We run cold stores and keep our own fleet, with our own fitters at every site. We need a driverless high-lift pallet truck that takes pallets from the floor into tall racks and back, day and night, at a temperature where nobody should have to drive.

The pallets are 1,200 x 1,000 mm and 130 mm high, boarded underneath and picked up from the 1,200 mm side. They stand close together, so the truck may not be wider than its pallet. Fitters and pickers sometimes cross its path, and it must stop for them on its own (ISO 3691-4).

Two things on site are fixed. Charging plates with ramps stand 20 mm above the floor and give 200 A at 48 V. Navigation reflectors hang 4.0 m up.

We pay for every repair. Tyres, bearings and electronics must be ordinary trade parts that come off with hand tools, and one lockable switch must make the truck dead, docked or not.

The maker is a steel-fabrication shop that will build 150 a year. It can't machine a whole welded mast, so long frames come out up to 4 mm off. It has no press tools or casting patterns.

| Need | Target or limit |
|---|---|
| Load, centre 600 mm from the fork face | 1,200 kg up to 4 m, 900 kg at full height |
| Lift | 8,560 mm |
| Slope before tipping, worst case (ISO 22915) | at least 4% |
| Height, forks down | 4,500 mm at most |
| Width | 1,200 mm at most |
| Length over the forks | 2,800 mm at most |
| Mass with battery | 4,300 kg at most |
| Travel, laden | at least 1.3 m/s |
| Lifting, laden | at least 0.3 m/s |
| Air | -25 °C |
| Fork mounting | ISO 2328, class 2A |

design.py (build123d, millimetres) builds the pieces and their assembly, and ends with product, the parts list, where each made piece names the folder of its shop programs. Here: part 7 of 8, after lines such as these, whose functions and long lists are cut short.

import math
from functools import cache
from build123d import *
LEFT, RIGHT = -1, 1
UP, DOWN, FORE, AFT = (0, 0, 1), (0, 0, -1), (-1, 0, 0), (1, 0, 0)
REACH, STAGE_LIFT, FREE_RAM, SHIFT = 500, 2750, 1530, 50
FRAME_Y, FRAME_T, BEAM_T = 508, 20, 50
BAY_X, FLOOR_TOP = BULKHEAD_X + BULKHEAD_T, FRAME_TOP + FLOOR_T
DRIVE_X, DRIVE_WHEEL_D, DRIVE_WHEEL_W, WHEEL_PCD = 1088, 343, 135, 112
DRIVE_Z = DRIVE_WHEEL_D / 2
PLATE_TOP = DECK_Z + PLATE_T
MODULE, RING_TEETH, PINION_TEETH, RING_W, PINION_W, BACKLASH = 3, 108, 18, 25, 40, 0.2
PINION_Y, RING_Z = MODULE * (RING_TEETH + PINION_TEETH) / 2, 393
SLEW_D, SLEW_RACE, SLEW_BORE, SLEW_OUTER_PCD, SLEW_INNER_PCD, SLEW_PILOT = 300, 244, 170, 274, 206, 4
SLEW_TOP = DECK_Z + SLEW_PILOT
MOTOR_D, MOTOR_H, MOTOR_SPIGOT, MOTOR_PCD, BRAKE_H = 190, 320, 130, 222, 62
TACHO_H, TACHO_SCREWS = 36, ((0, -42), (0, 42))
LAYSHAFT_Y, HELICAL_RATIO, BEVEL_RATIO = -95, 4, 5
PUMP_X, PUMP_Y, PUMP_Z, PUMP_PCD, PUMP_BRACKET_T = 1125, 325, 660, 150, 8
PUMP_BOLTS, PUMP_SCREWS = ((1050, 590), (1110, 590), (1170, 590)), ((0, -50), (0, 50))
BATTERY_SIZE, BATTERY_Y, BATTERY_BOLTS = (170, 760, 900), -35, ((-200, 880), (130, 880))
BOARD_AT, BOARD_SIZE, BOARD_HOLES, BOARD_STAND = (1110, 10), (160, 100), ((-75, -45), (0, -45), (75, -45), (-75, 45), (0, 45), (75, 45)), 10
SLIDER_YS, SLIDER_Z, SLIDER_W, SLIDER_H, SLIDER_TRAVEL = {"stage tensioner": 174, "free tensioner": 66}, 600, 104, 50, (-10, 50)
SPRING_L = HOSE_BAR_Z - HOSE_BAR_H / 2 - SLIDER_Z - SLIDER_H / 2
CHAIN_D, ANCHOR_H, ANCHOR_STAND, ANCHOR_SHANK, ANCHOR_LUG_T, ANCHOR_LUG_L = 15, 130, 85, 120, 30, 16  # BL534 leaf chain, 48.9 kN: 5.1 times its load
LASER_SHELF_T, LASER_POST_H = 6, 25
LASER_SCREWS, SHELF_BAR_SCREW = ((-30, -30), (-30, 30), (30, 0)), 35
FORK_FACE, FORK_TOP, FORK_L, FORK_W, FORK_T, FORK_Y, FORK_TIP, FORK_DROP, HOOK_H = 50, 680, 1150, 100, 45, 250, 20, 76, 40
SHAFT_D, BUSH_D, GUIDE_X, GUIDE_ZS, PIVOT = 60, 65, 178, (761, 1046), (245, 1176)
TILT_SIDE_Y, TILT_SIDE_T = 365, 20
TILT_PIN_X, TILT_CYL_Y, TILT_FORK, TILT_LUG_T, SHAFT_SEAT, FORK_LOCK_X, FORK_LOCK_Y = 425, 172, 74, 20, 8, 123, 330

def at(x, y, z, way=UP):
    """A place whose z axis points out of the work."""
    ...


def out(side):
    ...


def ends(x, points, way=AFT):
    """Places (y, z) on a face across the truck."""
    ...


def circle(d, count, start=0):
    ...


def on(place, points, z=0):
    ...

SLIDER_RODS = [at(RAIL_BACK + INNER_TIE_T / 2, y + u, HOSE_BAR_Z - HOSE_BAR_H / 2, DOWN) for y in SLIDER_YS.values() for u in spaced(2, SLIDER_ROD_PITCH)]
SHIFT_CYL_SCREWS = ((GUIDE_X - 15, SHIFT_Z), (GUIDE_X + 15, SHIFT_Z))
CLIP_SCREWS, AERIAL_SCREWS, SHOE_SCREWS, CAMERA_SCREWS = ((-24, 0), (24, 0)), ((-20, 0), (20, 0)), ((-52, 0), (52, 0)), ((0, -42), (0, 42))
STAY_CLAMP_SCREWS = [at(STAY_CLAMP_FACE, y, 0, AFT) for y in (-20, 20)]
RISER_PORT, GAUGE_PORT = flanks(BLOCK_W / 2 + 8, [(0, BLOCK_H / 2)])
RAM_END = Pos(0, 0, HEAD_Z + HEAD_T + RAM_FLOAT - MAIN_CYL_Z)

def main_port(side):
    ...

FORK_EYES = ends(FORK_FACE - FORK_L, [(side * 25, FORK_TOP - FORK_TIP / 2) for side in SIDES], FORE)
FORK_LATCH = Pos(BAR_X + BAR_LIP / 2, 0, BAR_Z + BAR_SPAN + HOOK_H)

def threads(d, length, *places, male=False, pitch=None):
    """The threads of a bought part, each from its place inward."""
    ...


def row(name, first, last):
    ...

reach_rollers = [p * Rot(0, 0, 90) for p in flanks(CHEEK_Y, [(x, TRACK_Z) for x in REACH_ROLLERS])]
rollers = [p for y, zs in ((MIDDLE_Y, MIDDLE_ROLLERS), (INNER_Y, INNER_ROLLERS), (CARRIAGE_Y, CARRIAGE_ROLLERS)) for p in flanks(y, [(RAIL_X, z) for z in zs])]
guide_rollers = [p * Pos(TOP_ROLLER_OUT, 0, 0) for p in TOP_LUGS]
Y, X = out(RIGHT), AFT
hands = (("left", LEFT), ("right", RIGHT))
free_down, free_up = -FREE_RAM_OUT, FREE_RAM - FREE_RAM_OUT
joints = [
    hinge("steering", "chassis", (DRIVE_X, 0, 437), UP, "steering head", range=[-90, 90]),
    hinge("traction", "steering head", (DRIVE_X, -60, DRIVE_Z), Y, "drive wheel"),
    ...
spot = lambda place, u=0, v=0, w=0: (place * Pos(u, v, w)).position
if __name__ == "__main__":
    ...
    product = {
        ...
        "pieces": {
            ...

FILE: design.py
            "Gearbox case": {"bought": "helical and bevel gearbox 20:1 for a steered wheel, 1,200 Nm", "finish": "dark grey paint", "material": "cast iron", "grams": 26000, "threads": threads(10, 17, *on(Pos(), circle(SLEW_INNER_PCD, 8, 22.5), RING_Z))},
            "Gearbox input shaft": {"bought": "helical and bevel gearbox 20:1 for a steered wheel, 1,200 Nm", "finish": "steel", "material": "steel", "grams": 700},
            "Gearbox layshaft": {"bought": "helical and bevel gearbox 20:1 for a steered wheel, 1,200 Nm", "finish": "steel", "material": "steel", "grams": 3200},
            "Gearbox wheel shaft": {"bought": "helical and bevel gearbox 20:1 for a steered wheel, 1,200 Nm", "finish": "steel", "material": "steel", "grams": 8000, "threads": threads(12, 20, *on(at(0, 8, DRIVE_Z, out(RIGHT)), circle(WHEEL_PCD, 5)))},
            "Drive tyre": {"bought": "polyurethane drive wheel 343 x 135, 3,000 kg", "finish": "#c9962b plastic", "material": "polyurethane", "grams": 5800},
            "Drive wheel rim": {"bought": "polyurethane drive wheel 343 x 135, 3,000 kg", "finish": "dark grey paint", "material": "cast iron", "grams": 15000},
            "Wheel bolt": {"bought": "ISO4017 M12x35"},
            "Ring gear": {"folder": "ring_gear", "material": "alloy steel 42CrMo4", "finish": "steel"},
            "Slewing inner ring": {"bought": "four-point slewing ball bearing 170 x 300, sealed", "finish": "steel", "material": "steel", "grams": 6000},
            "Slewing outer ring": {"bought": "four-point slewing ball bearing 170 x 300, sealed", "finish": "steel", "material": "steel", "grams": 6000, "threads": threads(10, 26, *on(Pos(), circle(SLEW_OUTER_PCD, 8, 22.5), SLEW_TOP))},
            "Ring gear screw": {"bought": "ISO4762 M10x60"},
            "Drive plate": {"folder": "drive_plate", "material": "structural steel S355", "finish": "black paint"},
            "Slewing screw": {"bought": "ISO4762 M10x60"},
            "Drive plate bolt": {"bought": "ISO4017 M16x70"},
            "Traction stator": {"bought": "AC traction motor 48 V 6 kW, 30 Nm, 2,000 rpm, with sensor bearing", "finish": "black paint", "grams": 36000, "threads": threads(8, 22, *on(Pos(), circle(145, 3), MOTOR_H))},
            "Traction rotor": {"bought": "AC traction motor 48 V 6 kW, 30 Nm, 2,000 rpm, with sensor bearing", "finish": "steel", "material": "steel", "grams": 13000},
            "Motor screw": {"bought": "ISO4762 M10x30"},
            "Brake": {"bought": "spring-applied disc brake 24 V 50 W, 60 Nm", "finish": "zinc steel", "grams": 7000, "threads": threads(4, 12, *on(Pos(), TACHO_SCREWS, BRAKE_H))},
            "Brake disc": {"bought": "spring-applied disc brake 24 V 50 W, 60 Nm", "finish": "dark grey paint", "grams": 500},
            "Brake screw": {"bought": "ISO4762 M8x80"},
            "Traction encoder": {"bought": "hollow-shaft safety encoder, sine and cosine, PL d, 24 V", "finish": "aluminium", "grams": 300},
            "Traction encoder hub": {"bought": "hollow-shaft safety encoder, sine and cosine, PL d, 24 V", "finish": "steel", "material": "steel", "grams": 70},
            "Traction encoder screw": {"bought": "ISO4762 M4x12"},
            "Steering motor": {"bought": "steering servo motor 48 V 800 W with planetary gearbox 50:1, 120 Nm, 200 Nm peak", "finish": "aluminium", "grams": 11000},
            "Steering shaft": {"bought": "steering servo motor 48 V 800 W with planetary gearbox 50:1, 120 Nm, 200 Nm peak", "finish": "steel", "material": "steel", "grams": 700, "threads": threads(8, 17.5, at(0, 0, RING_Z - PLATE_TOP + 0.5, DOWN))},
            "Steering encoder": {"bought": "multi-turn absolute safety encoder, two channels, 24 V", "finish": "aluminium", "grams": 900},
            "Encoder shaft": {"bought": "multi-turn absolute safety encoder, two channels, 24 V", "finish": "steel", "material": "steel", "grams": 600, "threads": threads(8, 17.5, at(0, 0, RING_Z - PLATE_TOP + 0.5, DOWN))},
            "Steering screw": {"bought": "ISO4762 M8x25"},
            "Pinion": {"folder": "pinion", "material": "alloy steel 42CrMo4", "finish": "steel"},
            "Pump bracket": {"folder": "pump_bracket", "material": "mild steel S235", "finish": "black paint"},
            "Pump bracket bolt": {"bought": "ISO4017 M12x30"},
            "Pump motor": {"bought": "AC pump motor 48 V 12 kW", "finish": "black paint", "grams": 52000, "threads": threads(10, 20, *(at(x, y, 0, DOWN) for x, y in circle(PUMP_PCD, 4, 45))) + threads(8, 18, *(at(x, y, 0, DOWN) for x, y in PUMP_SCREWS))},
            "Gear pump": {"bought": "gear pump 14 cm3, 200 bar, with drive tang", "finish": "aluminium", "grams": 4000},
            "Pump screw": {"bought": "ISO4762 M8x35"},
            "Pump bolt": {"bought": "ISO4017 M10x25"},
            "Tank": {"folder": "tank", "material": "HDPE", "finish": "#e6dfc0 plastic"},
            "Filler grommet": {"bought": "tank grommet 54 x 50, NBR", "finish": "black rubber", "material": "rubber NBR", "grams": 6},
            "Outlet grommet": {"bought": "tank grommet 29 x 25, NBR", "finish": "black rubber", "material": "rubber NBR", "grams": 3},
            "Return filter": {"bought": "push-in return filter with breather and down pipe, 40 l/min", "finish": "black plastic", "grams": 600},
            "Suction fitting": {"bought": "push-in suction pipe 440 with strainer and hose tail 25", "finish": "black plastic", "grams": 110},
            "Tank strap": {"folder": "tank_strap", "material": "steel DC01", "finish": "zinc steel"},
            "Strap bolt": {"bought": "ISO4017 M8x16"},
            "Valve block": {"bought": "hydraulic valve block: lift seat valve, pressure-compensated proportional lowering seat valve, 4/3 valve, selector for reach or carriage, pilot-operated checks on the reach ports; five coils 24 V 20 W; relief at 195 bar", "finish": "aluminium", "grams": 9000},
            "Valve block screw": {"bought": "ISO4762 M8x80"},
            "Battery": {"bought": "heated LiFePO4 truck battery 51.2 V 282 Ah in a steel case, with plug, fuse, management, protection and thermistors", "finish": "dark grey paint", "grams": 290000, "threads": threads(12, 22, *ends(BATTERY_SIZE[0] / 2, [(y - BATTERY_Y, z - FLOOR_TOP) for y, z in BATTERY_BOLTS]))},
            "Battery bolt": {"bought": "ISO4017 M12x35"},
            "Control plate": {"folder": "control_plate", "material": "aluminium 6061-T6", "finish": "aluminium"},
            "Control plate screw": {"bought": "ISO4762 M8x20"},
            "Inverter": {"bought": "AC motor inverter 48 V 450 A with safe torque off, CAN", "finish": "black plastic", "grams": 3600},
            "Steering servo": {"bought": "steering servo drive 48 V 50 A with safe torque off, CAN", "finish": "black plastic", "grams": 1100},
            "Main contactor": {"bought": "DC contactor 48 V 400 A, coil 24 V", "finish": "black plastic", "grams": 900},
            "Main fuse": {"bought": "fuse 80 V 400 A in its holder", "finish": "#b5482a plastic", "grams": 200},
            "Steering fuse": {"bought": "fuse 80 V 50 A in its holder", "finish": "#b5482a plastic", "grams": 150},
            "Control fuse": {"bought": "fuse 80 V 20 A in its holder", "finish": "#b5482a plastic", "grams": 150},
            "Unit screw": {"bought": "ISO4762 M6x14"},
            "Control shelf": {"folder": "control_shelf", "material": "mild steel S235", "finish": "zinc steel"},
            "Small shelf grommet": {"bought": "rubber grommet 50 x 46", "finish": "black rubber", "material": "rubber EPDM", "grams": 7},
            "Middle shelf grommet": {"bought": "rubber grommet 70 x 66", "finish": "black rubber", "material": "rubber EPDM", "grams": 10},
            "Shelf screw": {"bought": "ISO4762 M8x20"},
            "Guidance computer": {"bought": "guidance computer with Wi-Fi and CAN, 24 V 40 W", "finish": "aluminium", "grams": 2200},
            "Safety controller": {"bought": "modular safety controller: 40 inputs, 2 analogue inputs, 2 encoder inputs, 8 outputs, 2 relay pairs, CANopen Safety, 24 V 18 W", "finish": "yellow plastic", "grams": 1200},
            "Converter": {"bought": "isolated converter 48 V to 24 V 20 A, fused", "finish": "aluminium", "grams": 1300},
            "Charge contactor": {"bought": "DC contactor, two poles, 80 V 250 A, coil 24 V", "finish": "black plastic", "grams": 900},
            "Charge fuse": {"bought": "fuse 80 V 250 A in its holder", "finish": "#b5482a plastic", "grams": 200},
            "Minus bar": {"bought": "insulated busbar with four studs, 400 A", "finish": "black plastic", "grams": 250},
            "Precharge unit": {"bought": "precharge relay 80 V 10 A with resistor 22 ohm 50 W, coil 24 V", "finish": "aluminium", "grams": 250},
            "Shelf unit screw": {"bought": "ISO4762 M6x12"},
            "Board spacer": {"bought": "hexagon spacer bolt M3 x 10", "finish": "brass", "material": "brass", "grams": 2, "threads": threads(3, 5, Pos(), male=True) + threads(3, 7.5, Pos(0, 0, BOARD_STAND))},
            "Output board": {"folder": "output_board", "material": "FR4", "finish": "green"},
            "Board screw": {"bought": "ISO7380 M3x6", "finish": "zinc steel"},
            "Fan": {"bought": "fan 120 x 25, 24 V 5 W", "finish": "black plastic", "grams": 180},
            "Fan screw": {"bought": "ISO4762 M4x30"},
            "Draw-wire sensor": {"bought": "draw-wire position sensor, two channels, CANopen Safety, 24 V", "finish": "#1596d6 plastic", "grams": 600},
            "Sensor screw": {"bought": "ISO4762 M6x16"},
            "Wire end": {"bought": "swivel end for a draw wire, M6", "finish": "stainless steel", "material": "steel", "grams": 8, "threads": threads(6, 8, Pos(), male=True)},
            "Reach barrel": {"bought": "hydraulic cylinder 50/28 x 500 with spherical eyes, double acting, 200 bar", "finish": "black paint", "material": "steel", "grams": 7500},
            "Reach rod": {"bought": "hydraulic cylinder 50/28 x 500 with spherical eyes, double acting, 200 bar", "finish": "chrome", "material": "steel", "grams": 4200},
            "Reach cheek": {"folder": "reach_cheek", "material": "structural steel S355", "finish": "black paint"},
            "Reach cross member": {"folder": "reach_cross_member", "material": "structural steel S355", "finish": "black paint"},
            "Reach floor": {"folder": "reach_floor", "material": "structural steel S355", "finish": "black paint"},
            "Reach lug": {"folder": "reach_lug", "material": "structural steel S355", "finish": "black paint"},
            "Sole": {"folder": "sole", "material": "structural steel S355", "finish": "black paint"},
            "Mast seat": {"folder": "mast_seat", "material": "structural steel S355", "finish": "black paint"},
            "Upright": {"folder": "upright", "material": "structural steel S355", "finish": "black paint"},
            "Mast shim": {"folder": "mast_shim", "material": "steel DC01", "finish": "zinc steel"},
            "Loop guard": {"folder": "loop_guard", "material": "steel DC01", "finish": "black paint"},
            "Loop guard screw": {"bought": "ISO7380 M8x16", "finish": "blackened steel"},
            "Reach pin": {"folder": "reach_pin", "material": "alloy steel 42CrMo4", "finish": "steel"},
            "Front scanner screw": {"bought": "ISO4762 M6x40"},
            "Reach roller stub": {"bought": "combined roller 149 x 45, with weld stub and adjustable side roller, 60 kN", "finish": "steel", "material": "structural steel S355", "grams": 2600},
            "Reach roller": {"bought": "combined roller 149 x 45, with weld stub and adjustable side roller, 60 kN", "finish": "steel", "material": "steel", "grams": 3700},
            "Roller stub": {"bought": "combined mast roller 149, with weld stub and adjustable side roller, 40 kN", "finish": "steel", "material": "structural steel S355", "grams": 1800},
            "Roller": {"bought": "combined mast roller 149, with weld stub and adjustable side roller, 40 kN", "finish": "steel", "material": "steel", "grams": 2400},
            "Left outer rail": {"folder": "left_outer_rail", "material": "structural steel S355", "finish": "black paint"},
            "Right outer rail": {"folder": "right_outer_rail", "material": "structural steel S355", "finish": "black paint"},
            "Low tie": {"folder": "low_tie", "material": "structural steel S355", "finish": "black paint"},
            "Cross tie": {"folder": "cross_tie", "material": "structural steel S355", "finish": "black paint"},
            "Top tie": {"folder": "top_tie", "material": "structural steel S355", "finish": "black paint"},
            "Tie gusset": {"folder": "tie_gusset", "material": "mild steel S235", "finish": "black paint"},
            "Knee gusset": {"folder": "knee_gusset", "material": "mild steel S235", "finish": "black paint"},
            "Cable stand": {"folder": "cable_stand", "material": "mild steel S235", "finish": "black paint"},
            "Guide lug": {"folder": "guide_lug", "material": "structural steel S355", "finish": "black paint"},
            "Guide roller stud": {"bought": "stud-type track roller NUKRE35, 35 x 18, with eccentric collar, 15 kN", "finish": "steel", "material": "steel", "grams": 110, "threads": threads(16, 17, Pos(0, 0, -15.5), male=True, pitch=1.5)},
            "Guide roller": {"bought": "stud-type track roller NUKRE35, 35 x 18, with eccentric collar, 15 kN", "finish": "steel", "material": "steel", "grams": 75},
            "Guide roller nut": {"bought": "ISO4035 M16x1.5"},
            "Lifting eye": {"folder": "lifting_eye", "material": "structural steel S355", "finish": "black paint"},
            "Stay seat": {"folder": "stay_seat", "material": "structural steel S355", "finish": "black paint"},
            "Stay": {"folder": "stay", "material": "stainless steel 304", "finish": "stainless steel"},
            "Stay nut": {"bought": "ISO4032 M24"},
            "Anchor lug": {"folder": "anchor_lug", "material": "structural steel S355", "finish": "black paint"},
            "Chain anchor": {"bought": "chain anchor M16 for leaf chain BL534", "finish": "zinc steel", "material": "steel", "grams": 470, "threads": threads(16, ANCHOR_SHANK + ANCHOR_STAND - 2, Pos(0, 0, ANCHOR_STAND - 2), male=True)},
            "Anchor nut": {"bought": "ISO4032 M16"},
            "Anchor lock nut": {"bought": "ISO4035 M16"},
            "Cylinder foot": {"folder": "cylinder_foot", "material": "structural steel S355", "finish": "black paint"},
            "Left main barrel": {"bought": "hydraulic cylinder, ram 45 x 2750, single acting, with hose-burst valve, 200 bar", "finish": "#3c3d40 paint", "material": "steel", "grams": 25000, "threads": threads(14, 14, main_port(LEFT), pitch=1.5)},
            "Right main barrel": {"bought": "hydraulic cylinder, ram 45 x 2750, single acting, with hose-burst valve, 200 bar", "finish": "#3c3d40 paint", "material": "steel", "grams": 25000, "threads": threads(14, 14, main_port(RIGHT), pitch=1.5)},
            "Barrel elbow": {"bought": "banjo elbow M14 x 1.5, 250 bar", "finish": "zinc steel", "material": "steel", "grams": 170, "threads": threads(14, 12, main_port(0), male=True, pitch=1.5)},
            "Main ram": {"bought": "hydraulic cylinder, ram 45 x 2750, single acting, with hose-burst valve, 200 bar", "finish": "chrome", "material": "steel", "grams": 41000, "threads": threads(16, 36, RAM_END)},
            "Foot set screw": {"bought": "ISO4026 M8x16"},
            "Cylinder clamp": {"folder": "cylinder_clamp", "material": "mild steel S235", "finish": "zinc steel"},
            "Clamp bolt": {"bought": "ISO4017 M8x16"},
            "Clamp stud": {"bought": "ISO4026 M6x25", "finish": "zinc steel"},
            "Hose clip": {"bought": "hose clamp 17, aluminium", "finish": "aluminium", "grams": 50},
            "Hose clip screw": {"bought": "ISO4762 M4x30"},
            "Barrel saddle": {"folder": "barrel_saddle", "material": "mild steel S235", "finish": "black paint"},
            "Front saddle screw": {"bought": "ISO4762 M6x60", "finish": "zinc steel"},
            "Rear saddle screw": {"bought": "ISO4762 M6x45", "finish": "zinc steel"},
            "Mast washer": {"bought": "ISO7089 M14"},
            "Mast bolt": {"bought": "ISO4017 M14x40"},
            "Conduit": {"folder": "conduit", "material": "mild steel S235", "finish": "black paint"},
            "Conduit bush": {"bought": "rubber end bush for conduit 22, cable 12", "finish": "black rubber", "material": "rubber EPDM", "grams": 3},
            "Conduit clip": {"bought": "saddle clip 22, two ears", "finish": "blackened steel", "material": "steel", "grams": 30},
            "Clip screw": {"bought": "ISO7380 M6x16", "finish": "blackened steel"},
            "Junction box": {"bought": "junction box with sixteen keyed M12 sockets, IP67", "finish": "black plastic", "grams": 450},
            "Spine box": {"bought": "junction box with eight keyed M12 sockets, IP67", "finish": "black plastic", "grams": 300},
            "Manifold": {"bought": "hydraulic manifold with flow limiter, 200 bar", "finish": "blackened steel", "grams": 3000, "threads": threads(18, 14, RISER_PORT, pitch=1.5) + threads(14, 14, GAUGE_PORT, pitch=1.5)},
            "Pressure transducer": {"bought": "safety pressure transducer 250 bar, two channels 4-20 mA, PL d, M14 x 1.5, 24 V", "finish": "stainless steel", "grams": 120, "threads": threads(14, 12, Pos(), male=True, pitch=1.5)},
            "Riser": {"bought": "hydraulic pipe 15 with swivel stud and elbow, 200 bar", "finish": "chrome", "material": "steel", "grams": 300, "threads": threads(18, 12, Pos(), male=True, pitch=1.5)},
            "Diverter valve": {"bought": "hydraulic diverter valve 6/2 with pilot-operated checks on the side-shift ports, coil 24 V 20 W, 200 bar", "finish": "blackened steel", "grams": 1900},
            "Block screw": {"bought": "ISO4762 M6x50"},
            "Spine box screw": {"bought": "ISO4762 M6x50"},
            "Arm spine": {"folder": "arm_spine", "material": "mild steel S235", "finish": "black paint"},
            "Spine bolt": {"bought": "ISO4017 M12x25"},
            "Top panel": {"folder": "top_panel", "material": "mild steel S235", "finish": "black paint"},
            "Cable clip": {"bought": "cable clip 7 with an M4 insert, polyamide", "finish": "black plastic", "grams": 3, "threads": threads(4, 12, Pos())},
            "Cable clip screw": {"bought": "ISO7380 M4x12", "finish": "zinc steel"},
            "Tie screw": {"bought": "ISO7380 M10x16", "finish": "zinc steel"},
            "Panel screw": {"bought": "ISO7380 M8x20", "finish": "zinc steel"},
            "Stay clamp": {"bought": "pipe clamp 25 with threaded plate, polypropylene", "finish": "black plastic", "grams": 60, "threads": threads(6, 18, *STAY_CLAMP_SCREWS)},
            "Stay clamp screw": {"bought": "ISO7380 M6x16", "finish": "zinc steel"},
            "Arm side": {"folder": "arm_side", "material": "mild steel S235", "finish": "black paint"},
            "Arm brace": {"folder": "arm_brace", "material": "mild steel S235", "finish": "black paint"},
            "Arm spacer": {"folder": "arm_spacer", "material": "free-cutting steel 11SMnPb30", "finish": "blackened steel"},
            "Shelf bar": {"folder": "shelf_bar", "material": "mild steel S235", "finish": "black paint"},
            "Arm screw": {"bought": "ISO7380 M8x16", "finish": "zinc steel"},
            "Arm bolt": {"bought": "ISO7380 M8x20", "finish": "zinc steel"},
            "Arm nut": {"bought": "ISO7040 M8"},
            "Laser shelf": {"folder": "laser_shelf", "material": "mild steel S235", "finish": "black paint"},
            "Laser shelf screw": {"bought": "ISO7380 M6x16", "finish": "zinc steel"},
            "Laser post": {"bought": "hexagon spacer bolt M6 x 25", "finish": "zinc steel", "material": "steel", "grams": 14, "threads": threads(6, 8, Pos(), male=True) + threads(6, 18, Pos(0, 0, LASER_POST_H))},
            "Levelling plate": {"folder": "levelling_plate", "material": "mild steel S235", "finish": "black paint"},
            "Levelling screw": {"bought": "ISO7380 M6x12", "finish": "zinc steel"},
            "Laser base": {"bought": "navigation laser scanner, 360 degrees, 24 V 10 W, heated", "finish": "#1596d6 plastic", "grams": 350, "threads": threads(5, 12, *(at(x, y, 0, DOWN) for x, y in LASER_SCREWS))},
            "Laser body": {"bought": "navigation laser scanner, 360 degrees, 24 V 10 W, heated", "finish": "light grey plastic", "grams": 300},
            "Laser window": {"bought": "navigation laser scanner, 360 degrees, 24 V 10 W, heated", "finish": "#e8560f plastic", "grams": 120},
            "Laser cap": {"bought": "navigation laser scanner, 360 degrees, 24 V 10 W, heated", "finish": "light grey plastic", "grams": 30},
            "Laser screw": {"bought": "ISO7380 M5x12", "finish": "zinc steel"},
            "Aerial box": {"bought": "Wi-Fi aerial with its junction box", "finish": "grey plastic", "grams": 120, "threads": threads(4, 12, *on(Pos(), AERIAL_SCREWS))},
            "Aerial": {"bought": "Wi-Fi aerial with its junction box", "finish": "white plastic", "grams": 20},
            "Aerial screw": {"bought": "ISO7380 M4x16", "finish": "zinc steel"},
            "Left light bracket": {"folder": "left_light_bracket", "material": "mild steel S235", "finish": "black paint"},
            "Right light bracket": {"folder": "right_light_bracket", "material": "mild steel S235", "finish": "black paint"},
            "Light bracket nut": {"bought": "ISO7040 M6"},
            "Light bracket screw": {"bought": "ISO7380 M6x16", "finish": "zinc steel"},
            "Light column": {"bought": "stack light 50, four LED tiers and sounder, 24 V 6 W", "finish": "black plastic", "grams": 220, "threads": threads(22, 14, Pos(0, 0, 14), male=True, pitch=1.5)},
            "Green tier": {"bought": "stack light 50, four LED tiers and sounder, 24 V 6 W", "finish": "#4cd11a plastic", "grams": 30},
            "Yellow tier": {"bought": "stack light 50, four LED tiers and sounder, 24 V 6 W", "finish": "#f5e400 plastic", "grams": 30},
            "Red tier": {"bought": "stack light 50, four LED tiers and sounder, 24 V 6 W", "finish": "#e62020 plastic", "grams": 30},
            "Blue tier": {"bought": "stack light 50, four LED tiers and sounder, 24 V 6 W", "finish": "#1596d6 plastic", "grams": 30},
            "Lamp nut": {"bought": "lock nut M22 x 1.5", "finish": "black plastic", "grams": 4, "threads": threads(22, 6, Pos(0, 0, 6), pitch=1.5)},
            "Middle rail": {"folder": "middle_rail", "material": "structural steel S355", "finish": "black paint"},
            "Middle tie": {"folder": "middle_tie", "material": "mild steel S235", "finish": "black paint"},
            "Crosshead": {"folder": "crosshead", "material": "structural steel S355", "finish": "black paint"},
            "Ram head": {"folder": "ram_head", "material": "structural steel S355", "finish": "black paint"},
            "Top band": {"folder": "top_band", "material": "mild steel S235", "finish": "black paint"},
            "Wire lug": {"folder": "wire_lug", "material": "mild steel S235", "finish": "black paint"},
            "Ball washer": {"bought": "spherical washer with conical seat, DIN 6319 C 25 and G 28, hardened", "finish": "blackened steel", "material": "steel", "grams": 42},
            "Ball seat": {"bought": "spherical washer with conical seat, DIN 6319 C 25 and G 28, hardened", "finish": "blackened steel", "material": "steel", "grams": 170},
            "Ram washer": {"bought": "heavy washer M16, 44 x 17 x 6", "finish": "blackened steel", "material": "steel", "grams": 60},
            "Ram bolt": {"bought": "ISO4017 M16x35", "finish": "zinc steel"},
            "Sheave lug": {"folder": "sheave_lug", "material": "structural steel S355", "finish": "black paint"},
            "Stage sheave": {"folder": "stage_sheave", "material": "steel C45", "finish": "#a0168c paint"},
            "Free sheave": {"folder": "free_sheave", "material": "steel C45", "finish": "#a0168c paint"},
            "Sheave bearing outer ring": {"bought": "sealed cylindrical roller bearing SL04 5005 PP, 25 x 47 x 30", "finish": "steel", "material": "steel", "grams": 130},
            "Sheave bearing inner ring": {"bought": "sealed cylindrical roller bearing SL04 5005 PP, 25 x 47 x 30", "finish": "steel", "material": "steel", "grams": 110},
            "Sheave spacer": {"folder": "sheave_spacer", "material": "free-cutting steel 11SMnPb30", "finish": "zinc steel"},
            "Stage pulley": {"folder": "stage_pulley", "material": "acetal (POM)", "finish": "grey plastic"},
            "Free pulley": {"folder": "free_pulley", "material": "acetal (POM)", "finish": "grey plastic"},
            "Stage axle": {"folder": "stage_axle", "material": "alloy steel 42CrMo4", "finish": "steel"},
            "Stage guard": {"folder": "stage_guard", "material": "mild steel S235", "finish": "zinc steel"},
            "Guard screw": {"bought": "ISO7380 M6x12", "finish": "zinc steel"},
            "Inner rail": {"folder": "inner_rail", "material": "structural steel S355", "finish": "black paint"},
            "Rail stop": {"folder": "rail_stop", "material": "structural steel S355", "finish": "blackened steel"},
            "Rail stop bolt": {"bought": "ISO4017 M10x30"},
            "Foot tie": {"folder": "foot_tie", "material": "structural steel S355", "finish": "black paint"},
            "Hose bar": {"folder": "hose_bar", "material": "structural steel S355", "finish": "black paint"},
            "Tensioner slider": {"folder": "tensioner_slider", "material": "acetal (POM)", "finish": "black plastic"},
            "Tensioner screw": {"bought": "shoulder screw 12 x 180, M10", "finish": "blackened steel", "material": "steel", "grams": 185, "threads": threads(10, 16, Pos(), male=True)},
            "Tensioner spring": {"folder": "tensioner_spring", "material": "spring steel", "finish": "blackened steel"},
            "Hose anchor": {"bought": "four-way hose clamp with rubber inserts 9 to 17, aluminium", "finish": "aluminium", "grams": 160},
            "Hose anchor screw": {"bought": "ISO4762 M6x40"},
            "Inner tie": {"folder": "inner_tie", "material": "structural steel S355", "finish": "black paint"},
            "Inner anchor tie": {"folder": "inner_anchor_tie", "material": "structural steel S355", "finish": "black paint"},
            "Hose clamp": {"bought": "twin hose clamp with rubber inserts 9 to 13, aluminium", "finish": "aluminium", "grams": 120},
            "Cable guide": {"bought": "twin guide block 13, polyamide", "finish": "black plastic", "grams": 55},
            "Hose clamp screw": {"bought": "ISO4762 M6x40"},
            "Free foot": {"folder": "free_foot", "material": "structural steel S355", "finish": "black paint"},
            "Free collar": {"folder": "free_collar", "material": "structural steel S355", "finish": "black paint"},
            "Free barrel": {"bought": "hydraulic cylinder, ram 63 x 1530, single acting, cushioned, with hose-burst valve and two-channel position sensor, CANopen Safety, 200 bar", "finish": "#3c3d40 paint", "material": "steel", "grams": 22000, "threads": threads(16, 36, at(0, 0, 0, DOWN))},
            "Free barrel bolt": {"bought": "ISO4017 M16x80"},
            "Free ram": {"bought": "hydraulic cylinder, ram 63 x 1530, single acting, cushioned, with hose-burst valve and two-channel position sensor, CANopen Safety, 200 bar", "finish": "chrome", "material": "steel", "grams": 26000},
            "Free head": {"folder": "free_head", "material": "steel C45", "finish": "zinc steel"},
            "Head set screw": {"bought": "ISO4026 M8x12"},
            "Free axle": {"folder": "free_axle", "material": "alloy steel 42CrMo4", "finish": "steel"},
            "Free guard": {"folder": "free_guard", "material": "mild steel S235", "finish": "zinc steel"},
            "Carriage cheek": {"folder": "carriage_cheek", "material": "structural steel S355", "finish": "black paint"},
            "Carriage anchor bar": {"folder": "carriage_anchor_bar", "material": "structural steel S355", "finish": "black paint"},
            "Carriage bar": {"folder": "carriage_bar", "material": "structural steel S355", "finish": "black paint"},
            "Tilt lug": {"folder": "tilt_lug", "material": "structural steel S355", "finish": "black paint"},
            "Tilt pin": {"folder": "tilt_pin", "material": "alloy steel 42CrMo4", "finish": "steel"},
            "End cap": {"folder": "end_cap", "material": "mild steel S235", "finish": "zinc steel"},
            "End cap bolt": {"bought": "ISO4017 M8x16"},
            "Tilt barrel": {"bought": "hydraulic cylinder 50/28 x 44 with PTFE-lined eyes, double acting, with double counterbalance valve and position sensor, 200 bar", "finish": "black paint", "material": "steel", "grams": 4000},
            "Tilt rod": {"bought": "hydraulic cylinder 50/28 x 44 with PTFE-lined eyes, double acting, with double counterbalance valve and position sensor, 200 bar", "finish": "chrome", "material": "steel", "grams": 1600},
            "Bush": {"bought": "wrapped steel bush with PTFE lining 60 x 65 x 30, ISO 3547", "finish": "steel", "material": "steel", "grams": 110},
            "Guide shaft": {"folder": "guide_shaft", "material": "hardened shaft steel", "finish": "steel"},
            "Pivot spacer": {"folder": "pivot_spacer", "material": "free-cutting steel 11SMnPb30", "finish": "blackened steel"},
            "Left tilt side": {"folder": "left_tilt_side", "material": "structural steel S355", "finish": "black paint"},
            "Right tilt side": {"folder": "right_tilt_side", "material": "structural steel S355", "finish": "black paint"},
            "Shaft screw": {"bought": "ISO10642 M12x35"},
            "Shift stop": {"folder": "shift_stop", "material": "mild steel S235", "finish": "blackened steel"},
            "Shift stop screw": {"bought": "ISO10642 M8x25", "finish": "zinc steel"},
            "Backrest bar": {"folder": "backrest_bar", "material": "structural steel S355", "finish": "black paint"},
            "Backrest screw": {"bought": "ISO10642 M10x40", "finish": "zinc steel"},
            "Shift barrel": {"bought": "hydraulic cylinder 40/22 x 100, double acting, with position sensor, 200 bar", "finish": "black paint", "material": "steel", "grams": 1800, "threads": threads(8, 19, *(at(x - GUIDE_X, 0, 0, DOWN) for x, _ in SHIFT_CYL_SCREWS))},
            "Shift cylinder screw": {"bought": "ISO10642 M8x35"},
            "Shift rod": {"bought": "hydraulic cylinder 40/22 x 100, double acting, with position sensor, 200 bar", "finish": "chrome", "material": "steel", "grams": 900, "threads": threads(12, 26, Pos(0, 0, TILT_SIDE_Y - TILT_SIDE_T - 10))},
            "Shift rod bolt": {"bought": "ISO4017 M12x40"},
            "Upper fork bar": {"folder": "upper_fork_bar", "material": "structural steel S355", "finish": "black paint"},
            "Lower fork bar": {"folder": "lower_fork_bar", "material": "structural steel S355", "finish": "black paint"},
            "Shift cheek": {"folder": "shift_cheek", "material": "structural steel S355", "finish": "black paint"},
            "Shift lug": {"folder": "shift_lug", "material": "structural steel S355", "finish": "black paint"},
            "Fork": {"bought": "forged fork arm 100 x 45 x 1150, ISO 2330, ISO 2328 class 2A, with covered sensor duct", "finish": "black paint", "material": "alloy steel 42CrMo4", "grams": 53000, "threads": threads(8, 28, *(eye * Pos(0, 0, -2) for eye in FORK_EYES), pitch=1) + threads(20, 30, FORK_LATCH, pitch=1.5)},
            "Fork latch": {"bought": "index plunger M20 x 1.5 with a sprung pin of 15", "finish": "zinc steel", "material": "steel", "grams": 180, "threads": threads(20, 26, Pos(), male=True, pitch=1.5)},
            "Fork lock screw": {"bought": "ISO4762 M10x16"},
            "Fork tip sensor": {"bought": "photoelectric sensor M8 x 1 with countersunk head, 24 V", "finish": "#d81e1e plastic", "grams": 12, "threads": threads(8, 27, Pos(0, 0, -2), male=True, pitch=1)},
            "Pallet camera": {"bought": "3D pallet camera, 24 V 10 W", "finish": "grey plastic", "grams": 400},
            "Camera screw": {"bought": "ISO4762 M5x16"},
            "Pallet": {"bought": "wooden pallet 1200 x 1000", "finish": "pine", "material": "pine", "grams": 25000, "prop": True},
            "Load": {"bought": "stack of wrapped cartons", "finish": "#9a9ea1 plastic", "grams": 300000, "prop": True},
            "Left side cover": {"folder": "left_side_cover", "material": "steel DC01", "finish": "white paint"},
            "Right side cover": {"folder": "right_side_cover", "material": "steel DC01", "finish": "white paint"},
            "Cover spacer": {"bought": "hexagon spacer bolt M8 x 20", "finish": "zinc steel", "material": "steel", "grams": 20, "threads": threads(8, 12, Pos(), male=True) + threads(8, 15, Pos(0, 0, FRAME_T))},
            "Cover screw": {"bought": "ISO7380 M8x12", "finish": "zinc steel"},
            "Rear cover": {"folder": "rear_cover", "material": "steel DC01", "finish": "white paint"},
            "Lip screw": {"bought": "ISO7380 M4x8", "finish": "zinc steel"},
            "Vent mat": {"folder": "vent_mat", "material": "foam", "finish": "black foam"},
            "Hood": {"folder": "hood", "material": "steel DC01", "finish": "#2b2d30 paint"},
            "Hood boss": {"folder": "hood_boss", "material": "steel DC01", "finish": "#2b2d30 paint"},
            "Hood screw": {"bought": "ISO7380 M6x12", "finish": "zinc steel"},
            "Cord grommet": {"bought": "rubber grommet 12 x 8", "finish": "black rubber", "material": "rubber EPDM", "grams": 1},
            "Harness grommet": {"bought": "rubber grommet 56 x 52", "finish": "black rubber", "material": "rubber EPDM", "grams": 10},

            "Hose grommet": {"bought": "rubber grommet 100 x 96 for a wall of 15", "finish": "black rubber", "material": "rubber EPDM", "grams": 16},
            "Hood bracket": {"folder": "hood_bracket", "material": "mild steel S235", "finish": "zinc steel"},
            "Hood bracket screw": {"bought": "ISO7380 M6x12", "finish": "zinc steel"},
            "Left corner base": {"folder": "left_corner_base", "material": "PA12", "finish": "black plastic"},
            "Right corner base": {"folder": "right_corner_base", "material": "PA12", "finish": "black plastic"},
            "Corner washer": {"bought": "large washer M6, 18 x 6.4 x 1.6", "finish": "zinc steel", "material": "steel", "grams": 3},
            "Corner screw": {"bought": "ISO4762 M6x20"},
            "Left corner lens": {"folder": "left_corner_lens", "material": "PETG", "finish": "#2c3a22 plastic"},
            "Right corner lens": {"folder": "right_corner_lens", "material": "PETG", "finish": "#2c3a22 plastic"},
            "Lens screw": {"bought": "thread-forming screw for plastics 4 x 12", "finish": "zinc steel", "material": "steel", "grams": 1.5, "threads": threads(4, 12, Pos(), male=True, pitch=-1.8)},
            "Beacon": {"bought": "LED beacon, 22 mm, amber, 24 V 3 W", "finish": "#e8560f plastic", "grams": 50, "threads": threads(22, 24, Pos(), male=True, pitch=1.5)},
            "Isolator bracket": {"folder": "isolator_bracket", "material": "mild steel S235", "finish": "zinc steel"},
            "Isolator bracket screw": {"bought": "ISO4762 M8x25"},
            "Isolator panel": {"folder": "isolator_panel", "material": "ABS", "finish": "black plastic"},
            "Isolator panel screw": {"bought": "ISO7380 M4x25", "finish": "zinc steel"},
            "Isolator legend": {"bought": "isolator legend plate", "finish": "yellow plastic", "grams": 30},
            "Isolator handle": {"bought": "isolator handle, lockable, 22 mm", "finish": "#e0421b plastic", "grams": 60, "threads": threads(22, 34, Pos(), male=True, pitch=1.5)},
            "Isolator": {"bought": "battery isolator switch 80 V 400 A", "finish": "black plastic", "grams": 600, "threads": threads(22, 25, Pos(), pitch=1.5)},
            "Power lamp": {"bought": "pilot lamp, 22 mm, red, 24 V", "finish": "#d81e1e plastic", "grams": 15, "threads": threads(22, 24, Pos(), male=True, pitch=1.5)},
            "Console frame": {"folder": "console_frame", "material": "steel DC01", "finish": "black paint"},
            "Console shell": {"folder": "console_shell", "material": "steel DC01", "finish": "black paint"},
            "Console hinge": {"bought": "weld-on flap hinge 72", "finish": "black paint", "material": "mild steel S235", "grams": 70},
            "Key switch": {"bought": "key switch, 22 mm", "finish": "chrome", "grams": 45, "threads": threads(22, 24, Pos(), male=True, pitch=1.5)},
            "Console screw": {"bought": "ISO7380 M5x12", "finish": "blackened steel"},
            "Cover nut": {"bought": "ISO7040 M5"},
            "Panel nut": {"bought": "ISO10511 M4"},
            "Console bezel": {"folder": "console_bezel", "material": "aluminium 5052-H32", "finish": "black paint"},
            "Bezel screw": {"bought": "ISO7380 M4x14", "finish": "zinc steel"},
            "Screen": {"bought": "heated touch screen 5.7 inch, 24 V 12 W", "finish": "#3d4652 plastic", "grams": 450},
            "Screen screw": {"bought": "ISO7380 M4x12", "finish": "blackened steel"},
            "Reset button": {"bought": "push button, 22 mm, blue", "finish": "#1d3f9a plastic", "grams": 20, "threads": threads(22, 24, Pos(), male=True, pitch=1.5)},
            "Start button": {"bought": "push button, 22 mm, green", "finish": "#0c8a4a plastic", "grams": 20, "threads": threads(22, 24, Pos(), male=True, pitch=1.5)},
            "Halt button": {"bought": "push button, 22 mm, black", "finish": "black plastic", "grams": 20, "threads": threads(22, 24, Pos(), male=True, pitch=1.5)},
            "Selector": {"bought": "selector switch, 22 mm", "finish": "black plastic", "grams": 25, "threads": threads(22, 24, Pos(), male=True, pitch=1.5)},
            "Contact block": {"bought": "contact and lamp block, 24 V 6 A", "finish": "black plastic", "grams": 25, "threads": threads(22, 25, Pos(), pitch=1.5)},
            "Holster": {"folder": "holster", "material": "steel DC01", "finish": "black paint"},
            "Holster screw": {"bought": "ISO7380 M5x12", "finish": "zinc steel"},
            "Pendant": {"bought": "hand pendant with magnetic back, 24 V", "finish": "black plastic", "grams": 600},
            "Pendant magnet": {"bought": "pot magnet 25 x 7, neodymium, 140 N", "finish": "nickel", "grams": 25},
            "Pendant keypad": {"bought": "hand pendant with magnetic back, 24 V", "finish": "light grey plastic", "grams": 20},
        },
        "bodies": {
            "chassis": [],
            "mast": ["Scanner housing-3", "Scanner optics-3", "Scanner display-3", "Draw-wire sensor-1", "Draw-wire sensor-2", *row("Sensor screw", 1, 4), "Reach rod-1", "Reach cheek-1",
                "Reach cheek-2", "Reach cross member-1", "Reach floor-1", "Reach lug-1", "Reach lug-2", "Sole-1", "Sole-2", "Upright-1", "Upright-2", "Reach pin-1",
                "Front scanner screw-1", "Front scanner screw-2", *row("Reach roller stub", 1, 4), "Left outer rail-1", "Right outer rail-1", "Low tie-1", "Cross tie-1",
                "Top tie-1", "Tie gusset-1", "Tie gusset-2", *row("Lifting eye", 1, 4), *row("Stay seat", 1, 4), *row("Stay", 1, 4), *row("Stay nut", 1, 8),
                "Anchor lug-1", "Anchor lug-2", "Chain anchor-3", "Chain anchor-4", "Anchor nut-3", "Anchor nut-4", "Anchor nut-11", "Anchor nut-12", "Cylinder foot-1",
                "Cylinder foot-2", "Left main barrel-1", "Right main barrel-1", "Foot set screw-1", "Foot set screw-2", *row("Cylinder clamp", 1, 4),
                *row("Clamp bolt", 1, 4), *row("Mast bolt", 1, 12), "Conduit-1", "Conduit bush-1", "Conduit bush-2", "Conduit clip-1", "Conduit clip-2",
                *row("Clip screw", 1, 4), "Junction box-1", "Spine box-1", "Manifold-1", "Riser-1", *row("Block screw", 1, 4), "Spine box screw-1",
                "Spine box screw-2", "Arm spine-1", "Spine bolt-1", "Spine bolt-2", "Top panel-1", *row("Panel screw", 1, 3), *row("Stay clamp", 1, 4),
                *row("Stay clamp screw", 1, 8), "Arm side-1", "Arm side-2", "Arm brace-1", *row("Arm spacer", 1, 3), "Shelf bar-1", "Shelf bar-2",
                *row("Arm screw", 1, 10), *row("Arm bolt", 1, 10), *row("Arm nut", 1, 13), "Laser shelf-1", *row("Laser shelf screw", 1, 4), *row("Laser post", 1, 3),
                "Levelling plate-1", *row("Levelling screw", 1, 3), "Laser base-1", "Laser body-1", "Laser window-1", "Laser cap-1", *row("Laser screw", 1, 3),
                "Aerial box-1", "Aerial box-2", "Aerial-1", "Aerial-2", *row("Aerial screw", 1, 4), "Left light bracket-1", "Right light bracket-1",
                *row("Light bracket nut", 1, 4), *row("Light bracket screw", 1, 4), "Light column-1", "Light column-2", "Green tier-1", "Green tier-2", "Yellow tier-1",
                "Yellow tier-2", "Red tier-1", "Red tier-2", "Blue tier-1", "Blue tier-2", "Lamp nut-1", "Lamp nut-2", "End cap-3", "End cap bolt-3",
                "Loop guard-1", *row("Loop guard screw", 1, 4), "Stop collar-1", "Stop collar-2", "Stop button-5", "Stop button-6", "Stop contacts-5", "Stop contacts-6",
                "Pressure transducer-1", "Anchor lock nut-3", "Anchor lock nut-4", "Barrel elbow-1", "Barrel elbow-2", *row("Clamp stud", 1, 4), *row("Hose clip", 1, 4),
                *row("Hose clip screw", 1, 4), "Tie screw-1", "Tie screw-2", *row("Cable clip", 1, 4), *row("Cable clip screw", 1, 4),
                "Mast seat-1", "Mast seat-2", *row("Mast shim", 1, 4), *row("Mast washer", 1, 12), "Knee gusset-1", "Knee gusset-2", "Cable stand-1", "Hose anchor-4",
                "Hose anchor screw-7", "Hose anchor screw-8", *row("Guide lug", 1, 4), *row("Guide roller stud", 1, 4), *row("Guide roller nut", 1, 4),
                "Barrel saddle-1", "Barrel saddle-2", *row("Front saddle screw", 1, 4), *row("Rear saddle screw", 1, 4), "Wire end-3"],
            "left load wheel": ["Load tyre-1", "Load wheel hub-1", "Wheel bearing outer ring-1", "Wheel bearing outer ring-2"],
            "right load wheel": ["Load tyre-2", "Load wheel hub-2", "Wheel bearing outer ring-3", "Wheel bearing outer ring-4"],
            "steering head": ["Gearbox case-1", "Ring gear-1", "Slewing inner ring-1", *row("Ring gear screw", 1, 8)],
            "traction rotor": ["Gearbox input shaft-1", "Traction rotor-1", "Brake disc-1", "Traction encoder hub-1"],
            "layshaft": ["Gearbox layshaft-1"],
            "drive wheel": ["Gearbox wheel shaft-1", "Drive tyre-1", "Drive wheel rim-1", *row("Wheel bolt", 1, 5)],
            "steering pinion": ["Steering shaft-1", "Pinion-1", "End cap-1", "End cap bolt-1"],
            "encoder pinion": ["Encoder shaft-1", "Pinion-2", "End cap-2", "End cap bolt-2"],
            "middle mast": [*row("Roller stub", 1, 4), "Main ram-1", "Main ram-2", "Middle rail-1", "Middle rail-2", "Middle tie-1", "Middle tie-2", "Crosshead-1",
                "Ram head-1", "Ram head-2", "Top band-1", "Ram bolt-1", "Ram bolt-2", *row("Sheave lug", 1, 4), "Sheave bearing inner ring-1",
                "Sheave bearing inner ring-2", *row("Sheave spacer", 1, 4), "Stage axle-1", "Stage axle-2", "Stage guard-1", "Stage guard-2", *row("Guard screw", 1, 4),
                *row("End cap", 4, 7), *row("End cap bolt", 4, 7), "Ram washer-1", "Ram washer-2", "Rail stop-1", "Rail stop-2", *row("Rail stop bolt", 1, 4),
                "Ball washer-1", "Ball washer-2", "Ball seat-1", "Ball seat-2", "Wire lug-1", "Wire lug-2", "Wire end-1", "Wire end-2"],
            "inner mast": [*row("Roller stub", 5, 8), "Chain anchor-1", "Chain anchor-2", "Chain anchor-7", "Chain anchor-8",
                "Anchor nut-1", "Anchor nut-2", *row("Anchor nut", 7, 10), "Anchor nut-15", "Anchor nut-16", "Inner rail-1", "Inner rail-2", "Foot tie-1", "Inner tie-1",
                "Inner anchor tie-1", "Hose clamp-1", "Cable guide-1", "Hose clamp screw-1", "Hose clamp screw-3", "Free foot-1", "Free collar-1", "Free barrel-1",
                "Free barrel bolt-1", "Rail stop-3", "Rail stop-4", *row("Rail stop bolt", 5, 8), "Hose bar-1", "Hose anchor-1", "Hose anchor screw-1", "Hose anchor screw-2",
                "Anchor lock nut-1", "Anchor lock nut-2", "Anchor lock nut-7", "Anchor lock nut-8", *row("Tensioner screw", 1, 4), *row("Tensioner spring", 1, 4)],
            "stage tensioner": ["Tensioner slider-1", "Hose anchor-2", "Hose anchor screw-3", "Hose anchor screw-4"],
            "free tensioner": ["Tensioner slider-2", "Hose anchor-3", "Hose anchor screw-5", "Hose anchor screw-6"],
            "carriage": [*row("Roller stub", 9, 12), "Chain anchor-5", "Chain anchor-6", "Anchor nut-5", "Anchor nut-6", "Anchor nut-13", "Anchor nut-14", "Anchor lock nut-5", "Anchor lock nut-6",
                "Junction box-2", "Diverter valve-1", *row("Block screw", 5, 8), "Carriage cheek-1", "Carriage cheek-2", "Carriage anchor bar-1", "Carriage bar-1",
                *row("Tilt lug", 1, 4), "Tilt pin-1", "Tilt pin-2", "End cap-10", "End cap-11", "End cap bolt-10", "End cap bolt-11", "Bush-1", "Bush-2", "Hose clamp-2", "Hose clamp screw-2"],
            "left stage sheave": ["Stage sheave-1", "Sheave bearing outer ring-1"],
            "right stage sheave": ["Stage sheave-2", "Sheave bearing outer ring-2"],
            "left free sheave": ["Free sheave-1", "Sheave bearing outer ring-3"],
            "right free sheave": ["Free sheave-2", "Sheave bearing outer ring-4"],
            "free ram": ["Sheave bearing inner ring-3", "Sheave bearing inner ring-4", *row("Sheave spacer", 5, 8), "Guard screw-5", "Guard screw-6", "Free ram-1",
                "Free head-1", "Head set screw-1", "Head set screw-2", "Free axle-1", "Free guard-1", "End cap-8", "End cap-9", "End cap bolt-8", "End cap bolt-9"],
            "left stage pulley": ["Stage pulley-1"],
            "right stage pulley": ["Stage pulley-2"],
            "left free pulley": ["Free pulley-1"],
            "right free pulley": ["Free pulley-2"],
            "left tilt barrel": ["Tilt barrel-1"],
            "right tilt barrel": ["Tilt barrel-2"],
            "left tilt rod": ["Tilt rod-1"],
            "right tilt rod": ["Tilt rod-2"],
            "shift frame": [*row("Bush", 3, 6), "Shift rod-1", "Shift rod bolt-1", "Upper fork bar-1", "Lower fork bar-1", "Shift cheek-1", "Shift cheek-2",
                "Shift lug-1", "Fork-1", "Fork-2", "Fork latch-1", "Fork latch-2", "Fork lock screw-1", "Fork lock screw-2", *row("Fork tip sensor", 1, 4), "Pallet camera-1", "Camera screw-1",
                "Camera screw-2", "Pallet-1", "Load-1"],
            "tilt frame": [*row("Guide shaft", 1, 3), "Pivot spacer-1", "Pivot spacer-2", "Left tilt side-1", "Right tilt side-1", *row("Shaft screw", 1, 6),
                "Backrest bar-1", *row("Backrest screw", 1, 6), "Shift stop-1", "Shift stop-2", *row("Shift stop screw", 1, 8), "Shift barrel-1", "Shift cylinder screw-1", "Shift cylinder screw-2"],
            **{f"reach roller {k + 1}": [f"Reach roller-{k + 1}"] for k in range(len(reach_rollers))},
            **{f"roller {k + 1}": [f"Roller-{k + 1}"] for k in range(len(rollers))},
            **{f"guide roller {k + 1}": [f"Guide roller-{k + 1}"] for k in range(len(guide_rollers))},
        },
        # Rollers are listed with their stubs; their rings come off while the stubs are welded
        "joins": [  # the welds are MAG fillets, or fill a bevel
            *([a, b, "weld"] for a, b in [("Floor-1", "Reach track-1"), ("Floor-1", "Reach track-2"), ("Floor-1", "Left leg beam-1"), ("Floor-1", "Right leg beam-1"),
                ("Floor-1", "Left side wall-1"), ("Floor-1", "Right side wall-1"), ("Floor-1", "Front wall-1"), ("Floor-1", "Bulkhead-1"),
                ("Left leg beam-1", "Reach track-1"), ("Right leg beam-1", "Reach track-2"), ("Left leg beam-1", "Frame side-1"), ("Right leg beam-1", "Frame side-2"),
                ("Left leg beam-1", "Left side wall-1"), ("Right leg beam-1", "Right side wall-1"), ("Left side wall-1", "Front wall-1"),
                ("Right side wall-1", "Front wall-1"), ("Left side wall-1", "Bulkhead-1"), ("Right side wall-1", "Bulkhead-1"), ("Left leg plate-1", "Leg web-1"),
                ("Right leg plate-1", "Leg web-2"), ("Left leg plate-1", "Leg lid-1"), ("Right leg plate-1", "Leg lid-2"), ("Leg inner plate-1", "Leg web-1"),
                ("Leg inner plate-2", "Leg web-2"), ("Leg inner plate-1", "Leg lid-1"), ("Leg inner plate-2", "Leg lid-2"), ("Reach cheek-1", "Reach cross member-1"),
                ("Reach cheek-2", "Reach cross member-1"), ("Reach cheek-1", "Reach floor-1"), ("Reach cheek-2", "Reach floor-1"), ("Reach cheek-1", "Sole-1"),
                ("Reach cheek-2", "Sole-2"), ("Reach cheek-1", "Reach roller stub-1"), ("Reach cheek-1", "Reach roller stub-2"), ("Reach cheek-2", "Reach roller stub-3"),
                ("Reach cheek-2", "Reach roller stub-4"), ("Reach cross member-1", "Reach floor-1"), ("Reach cross member-1", "Reach lug-1"),
                ("Reach cross member-1", "Reach lug-2"), ("Sole-1", "Upright-1"), ("Sole-2", "Upright-2"), ("Left outer rail-1", "Low tie-1"),
                ("Right outer rail-1", "Low tie-1"), ("Left outer rail-1", "Cross tie-1"), ("Right outer rail-1", "Cross tie-1"), ("Left outer rail-1", "Top tie-1"),
                ("Right outer rail-1", "Top tie-1"), ("Left outer rail-1", "Tie gusset-1"), ("Right outer rail-1", "Tie gusset-2"),
                ("Left outer rail-1", "Cylinder foot-1"), ("Right outer rail-1", "Cylinder foot-2"), ("Low tie-1", "Tie gusset-1"), ("Low tie-1", "Tie gusset-2"),
                ("Low tie-1", "Stay seat-1"), ("Low tie-1", "Stay seat-2"), ("Cross tie-1", "Lifting eye-1"), ("Cross tie-1", "Lifting eye-2"),
                ("Cross tie-1", "Anchor lug-1"), ("Cross tie-1", "Anchor lug-2"), ("Top tie-1", "Lifting eye-3"), ("Top tie-1", "Lifting eye-4"),
                ("Top tie-1", "Stay seat-3"), ("Top tie-1", "Stay seat-4"), ("Crosshead-1", "Sheave lug-1"), ("Crosshead-1", "Sheave lug-2"),
                ("Crosshead-1", "Sheave lug-3"), ("Crosshead-1", "Sheave lug-4"), ("Middle rail-1", "Middle tie-1"), ("Middle rail-1", "Middle tie-2"),
                ("Middle rail-2", "Middle tie-1"), ("Middle rail-2", "Middle tie-2"), ("Middle rail-1", "Crosshead-1"), ("Middle rail-2", "Crosshead-1"),
                ("Middle rail-1", "Ram head-1"), ("Middle rail-2", "Ram head-2"), ("Middle rail-1", "Roller stub-1"), ("Middle rail-1", "Roller stub-2"),
                ("Middle rail-2", "Roller stub-3"), ("Middle rail-2", "Roller stub-4"), ("Top band-1", "Ram head-1"), ("Top band-1", "Ram head-2"),
                ("Top band-1", "Sheave lug-1"), ("Top band-1", "Sheave lug-2"), ("Top band-1", "Sheave lug-3"), ("Top band-1", "Sheave lug-4"),
                ("Inner rail-1", "Foot tie-1"), ("Inner rail-1", "Inner tie-1"), ("Inner rail-2", "Foot tie-1"), ("Inner rail-2", "Inner tie-1"),
                ("Inner rail-1", "Inner anchor tie-1"), ("Inner rail-2", "Inner anchor tie-1"), ("Inner rail-1", "Roller stub-5"), ("Inner rail-1", "Roller stub-6"),
                ("Inner rail-2", "Roller stub-7"), ("Inner rail-2", "Roller stub-8"), ("Foot tie-1", "Free foot-1"), ("Inner rail-1", "Hose bar-1"),
                ("Inner rail-2", "Hose bar-1"), ("Inner anchor tie-1", "Free collar-1"), ("Carriage cheek-1", "Carriage bar-1"), ("Carriage cheek-2", "Carriage bar-1"),
                ("Carriage cheek-1", "Carriage anchor bar-1"), ("Carriage cheek-2", "Carriage anchor bar-1"), ("Carriage cheek-1", "Roller stub-9"),
                ("Carriage cheek-1", "Roller stub-10"), ("Carriage cheek-2", "Roller stub-11"), ("Carriage cheek-2", "Roller stub-12"),
                ("Carriage anchor bar-1", "Tilt lug-1"), ("Carriage anchor bar-1", "Tilt lug-2"), ("Carriage anchor bar-1", "Tilt lug-3"),
                ("Carriage anchor bar-1", "Tilt lug-4"), ("Upper fork bar-1", "Shift cheek-1"), ("Upper fork bar-1", "Shift cheek-2"),
                ("Lower fork bar-1", "Shift cheek-1"), ("Lower fork bar-1", "Shift cheek-2"), ("Upper fork bar-1", "Shift lug-1"), ("Lower fork bar-1", "Shift lug-1"),
                ("Rear plate-1", "Reach lug-3"), ("Rear plate-1", "Reach lug-4"), ("Hood-1", "Hood boss-1"), ("Console frame-1", "Console shell-1"),
                ("Console frame-1", "Console hinge-1"), ("Console frame-1", "Console hinge-2"), ("Rear plate-1", "Counterweight-1"), ("Sole-1", "Mast seat-1"), ("Sole-2", "Mast seat-2"),
                ("Left outer rail-1", "Knee gusset-1"), ("Right outer rail-1", "Knee gusset-2"), ("Low tie-1", "Knee gusset-1"), ("Low tie-1", "Knee gusset-2"),
                ("Left outer rail-1", "Guide lug-1"), ("Left outer rail-1", "Guide lug-2"), ("Right outer rail-1", "Guide lug-3"), ("Right outer rail-1", "Guide lug-4"),
                ("Low tie-1", "Cable stand-1"), ("Top band-1", "Wire lug-1"), ("Top band-1", "Wire lug-2")]),
            *([a, b, "press"] for a, b in [("Load wheel hub-1", "Wheel bearing outer ring-1"), ("Load wheel hub-1", "Wheel bearing outer ring-2"),
                ("Load wheel hub-2", "Wheel bearing outer ring-3"), ("Load wheel hub-2", "Wheel bearing outer ring-4"), ("Stage sheave-1", "Sheave bearing outer ring-1"),
                ("Stage sheave-2", "Sheave bearing outer ring-2"), ("Free sheave-1", "Sheave bearing outer ring-3"), ("Free sheave-2", "Sheave bearing outer ring-4"),
                ("Bush-1", "Carriage cheek-1"), ("Bush-2", "Carriage cheek-2"), ("Bush-3", "Shift cheek-1"), ("Bush-4", "Shift cheek-1"), ("Bush-5", "Shift cheek-2"),
                ("Bush-6", "Shift cheek-2"), ("Leg dowel-1", "Left leg beam-1"), ("Leg dowel-2", "Right leg beam-1"), ("Conduit bush-1", "Conduit-1"),
                ("Conduit bush-2", "Conduit-1"), ("Traction rotor-1", "Gearbox input shaft-1"), ("Ballast dowel-1", "Left side wall-1"), ("Ballast dowel-2", "Left side wall-1"),
                ("Ballast dowel-3", "Right side wall-1"), ("Ballast dowel-4", "Right side wall-1")]),
            *([a, b, "glue"] for a, b in [("Vent mat-1", "Left side cover-1"), ("Vent mat-2", "Left side cover-1"), ("Vent mat-3", "Right side cover-1"),
                ("Vent mat-4", "Right side cover-1"), ("Vent mat-5", "Rear cover-1"), ("Vent mat-6", "Rear cover-1"), ("Left corner lens-1", "Left corner base-1"),
                ("Right corner lens-1", "Right corner base-1"), ("Pendant magnet-1", "Pendant-1")]),
            *([a, b, "magnet"] for a, b in [("Pendant magnet-1", "Holster-1")]),
            *([a, b, "clamp"] for a, b in [("Conduit-1", "Conduit clip-1"), ("Conduit-1", "Conduit clip-2"), ("Stay-1", "Stay clamp-1"), ("Stay-1", "Stay clamp-2"),
                ("Stay-3", "Stay clamp-3"), ("Stay-3", "Stay clamp-4")]),
            *([a, b, "snap"] for a, b in [("Cord grommet-1", "Hood-1"), ("Harness grommet-1", "Front wall-1"), ("Hose grommet-1", "Front wall-1"),
                ("Hose grommet-2", "Bulkhead-1"), ("Small shelf grommet-1", "Control shelf-1"), ("Small shelf grommet-2", "Control shelf-1"),
                ("Middle shelf grommet-1", "Control shelf-1"), ("Middle shelf grommet-2", "Control shelf-1"), ("Middle shelf grommet-3", "Control shelf-1"),
                ("Filler grommet-1", "Tank-1"), ("Outlet grommet-1", "Tank-1"), ("Return filter-1", "Filler grommet-1"),
                ("Suction fitting-1", "Outlet grommet-1")]),
            *([a, b, "rests"] for a, b in [("Load-1", "Pallet-1")]),
        ],
        "joints": joints,
        "loops": [{"between": ["tilt frame", f"{hand} tilt rod"], "at": [GUIDE_X, side * TILT_CYL_Y, GUIDE_ZS[0]], "axis": list(Y)} for hand, side in hands],
        "couples": [
            {"follows": "steering pinion", "drive": "steering", "ratio": -RING_TEETH / PINION_TEETH, "between": ["Pinion-1", "Ring gear-1"]},
            {"follows": "encoder pinion", "drive": "steering", "ratio": -RING_TEETH / PINION_TEETH, "between": ["Pinion-2", "Ring gear-1"]},
            {"follows": "layshaft", "drive": "traction", "ratio": BEVEL_RATIO, "between": ["Gearbox layshaft-1", "Gearbox wheel shaft-1"], "unit": True},
            {"follows": "traction rotor", "drive": "layshaft", "ratio": -HELICAL_RATIO, "between": ["Gearbox input shaft-1", "Gearbox layshaft-1"], "unit": True},
            {"follows": "inner stage", "drive": "main lift", "ratio": 1, "cable": True},  # this and the next are leaf chains
            {"follows": "carriage", "drive": "free lift", "ratio": 2, "cable": True},
        ],
        "stops": [{"joint": joint, "at": end, "between": between} for joint, travel, between in (
            ("reach", (0, REACH), ["Reach rod-1", "Reach barrel-1"]), ("main lift", (0, STAGE_LIFT), ["Main ram-1", "Left main barrel-1"]),
            ("free lift", (free_down, free_up), ["Free ram-1", "Free barrel-1"]), ("side shift", (-SHIFT, SHIFT), ["Shift rod-1", "Shift barrel-1"])) for end in travel]
        + [{"joint": name, "at": end, "between": [f"Tensioner slider-{k + 1}", stop]} for k, name in enumerate(SLIDER_YS) for end, stop in zip(SLIDER_TRAVEL, (f"Tensioner screw-{2 * k + 1}", "Hose bar-1"))],
        "springs": [{"copy": f"Tensioner spring-{k + 1}", "from": ["inner mast", list(spot(rod))], "to": [list(SLIDER_YS)[k // 2], list(spot(rod, 0, 0, SPRING_L))]} for k, rod in enumerate(SLIDER_RODS)],
        # Cylinders are rated at 180 bar and peak at the relief valve's 195, the double-acting ones on their rod side.
        # Seat valves brake the lifts, counterbalance valves the tilt, pilot-operated checks the reach and the side shift.
        "drives": [
            {"joint": "traction", "by": ["Traction stator-1", "Traction rotor-1"], "rated": 570, "peak": 1100, "speed": 500, "brake": True, "with": "steering"},
            {"joint": "steering", "by": ["Steering motor-1", "Steering shaft-1"], "rated": 680, "peak": 1130, "speed": 60},
            {"joint": "reach", "by": ["Reach barrel-1", "Reach rod-1"], "rated": 24000, "peak": 26000, "speed": 100, "brake": True},
            {"joint": "main lift", "by": ["Left main barrel-1", "Main ram-1"], "rated": 57200, "peak": 62000, "speed": 175, "brake": True},
            {"joint": "free lift", "by": ["Free barrel-1", "Free ram-1"], "rated": 56100, "peak": 60700, "speed": 175, "brake": True},
            {"joint": "tilt", "by": ["Tilt barrel-1", "Tilt rod-1"], "rated": 20000, "peak": 21500, "speed": 2, "brake": True},
            {"joint": "side shift", "by": ["Shift barrel-1", "Shift rod-1"], "rated": 15700, "peak": 17000, "speed": 50, "brake": True},
        ],
        "tools": [{"on": "Fork-1", "at": [FORK_FACE - 600, 0, FORK_TOP], "payload_kg": 1200}],
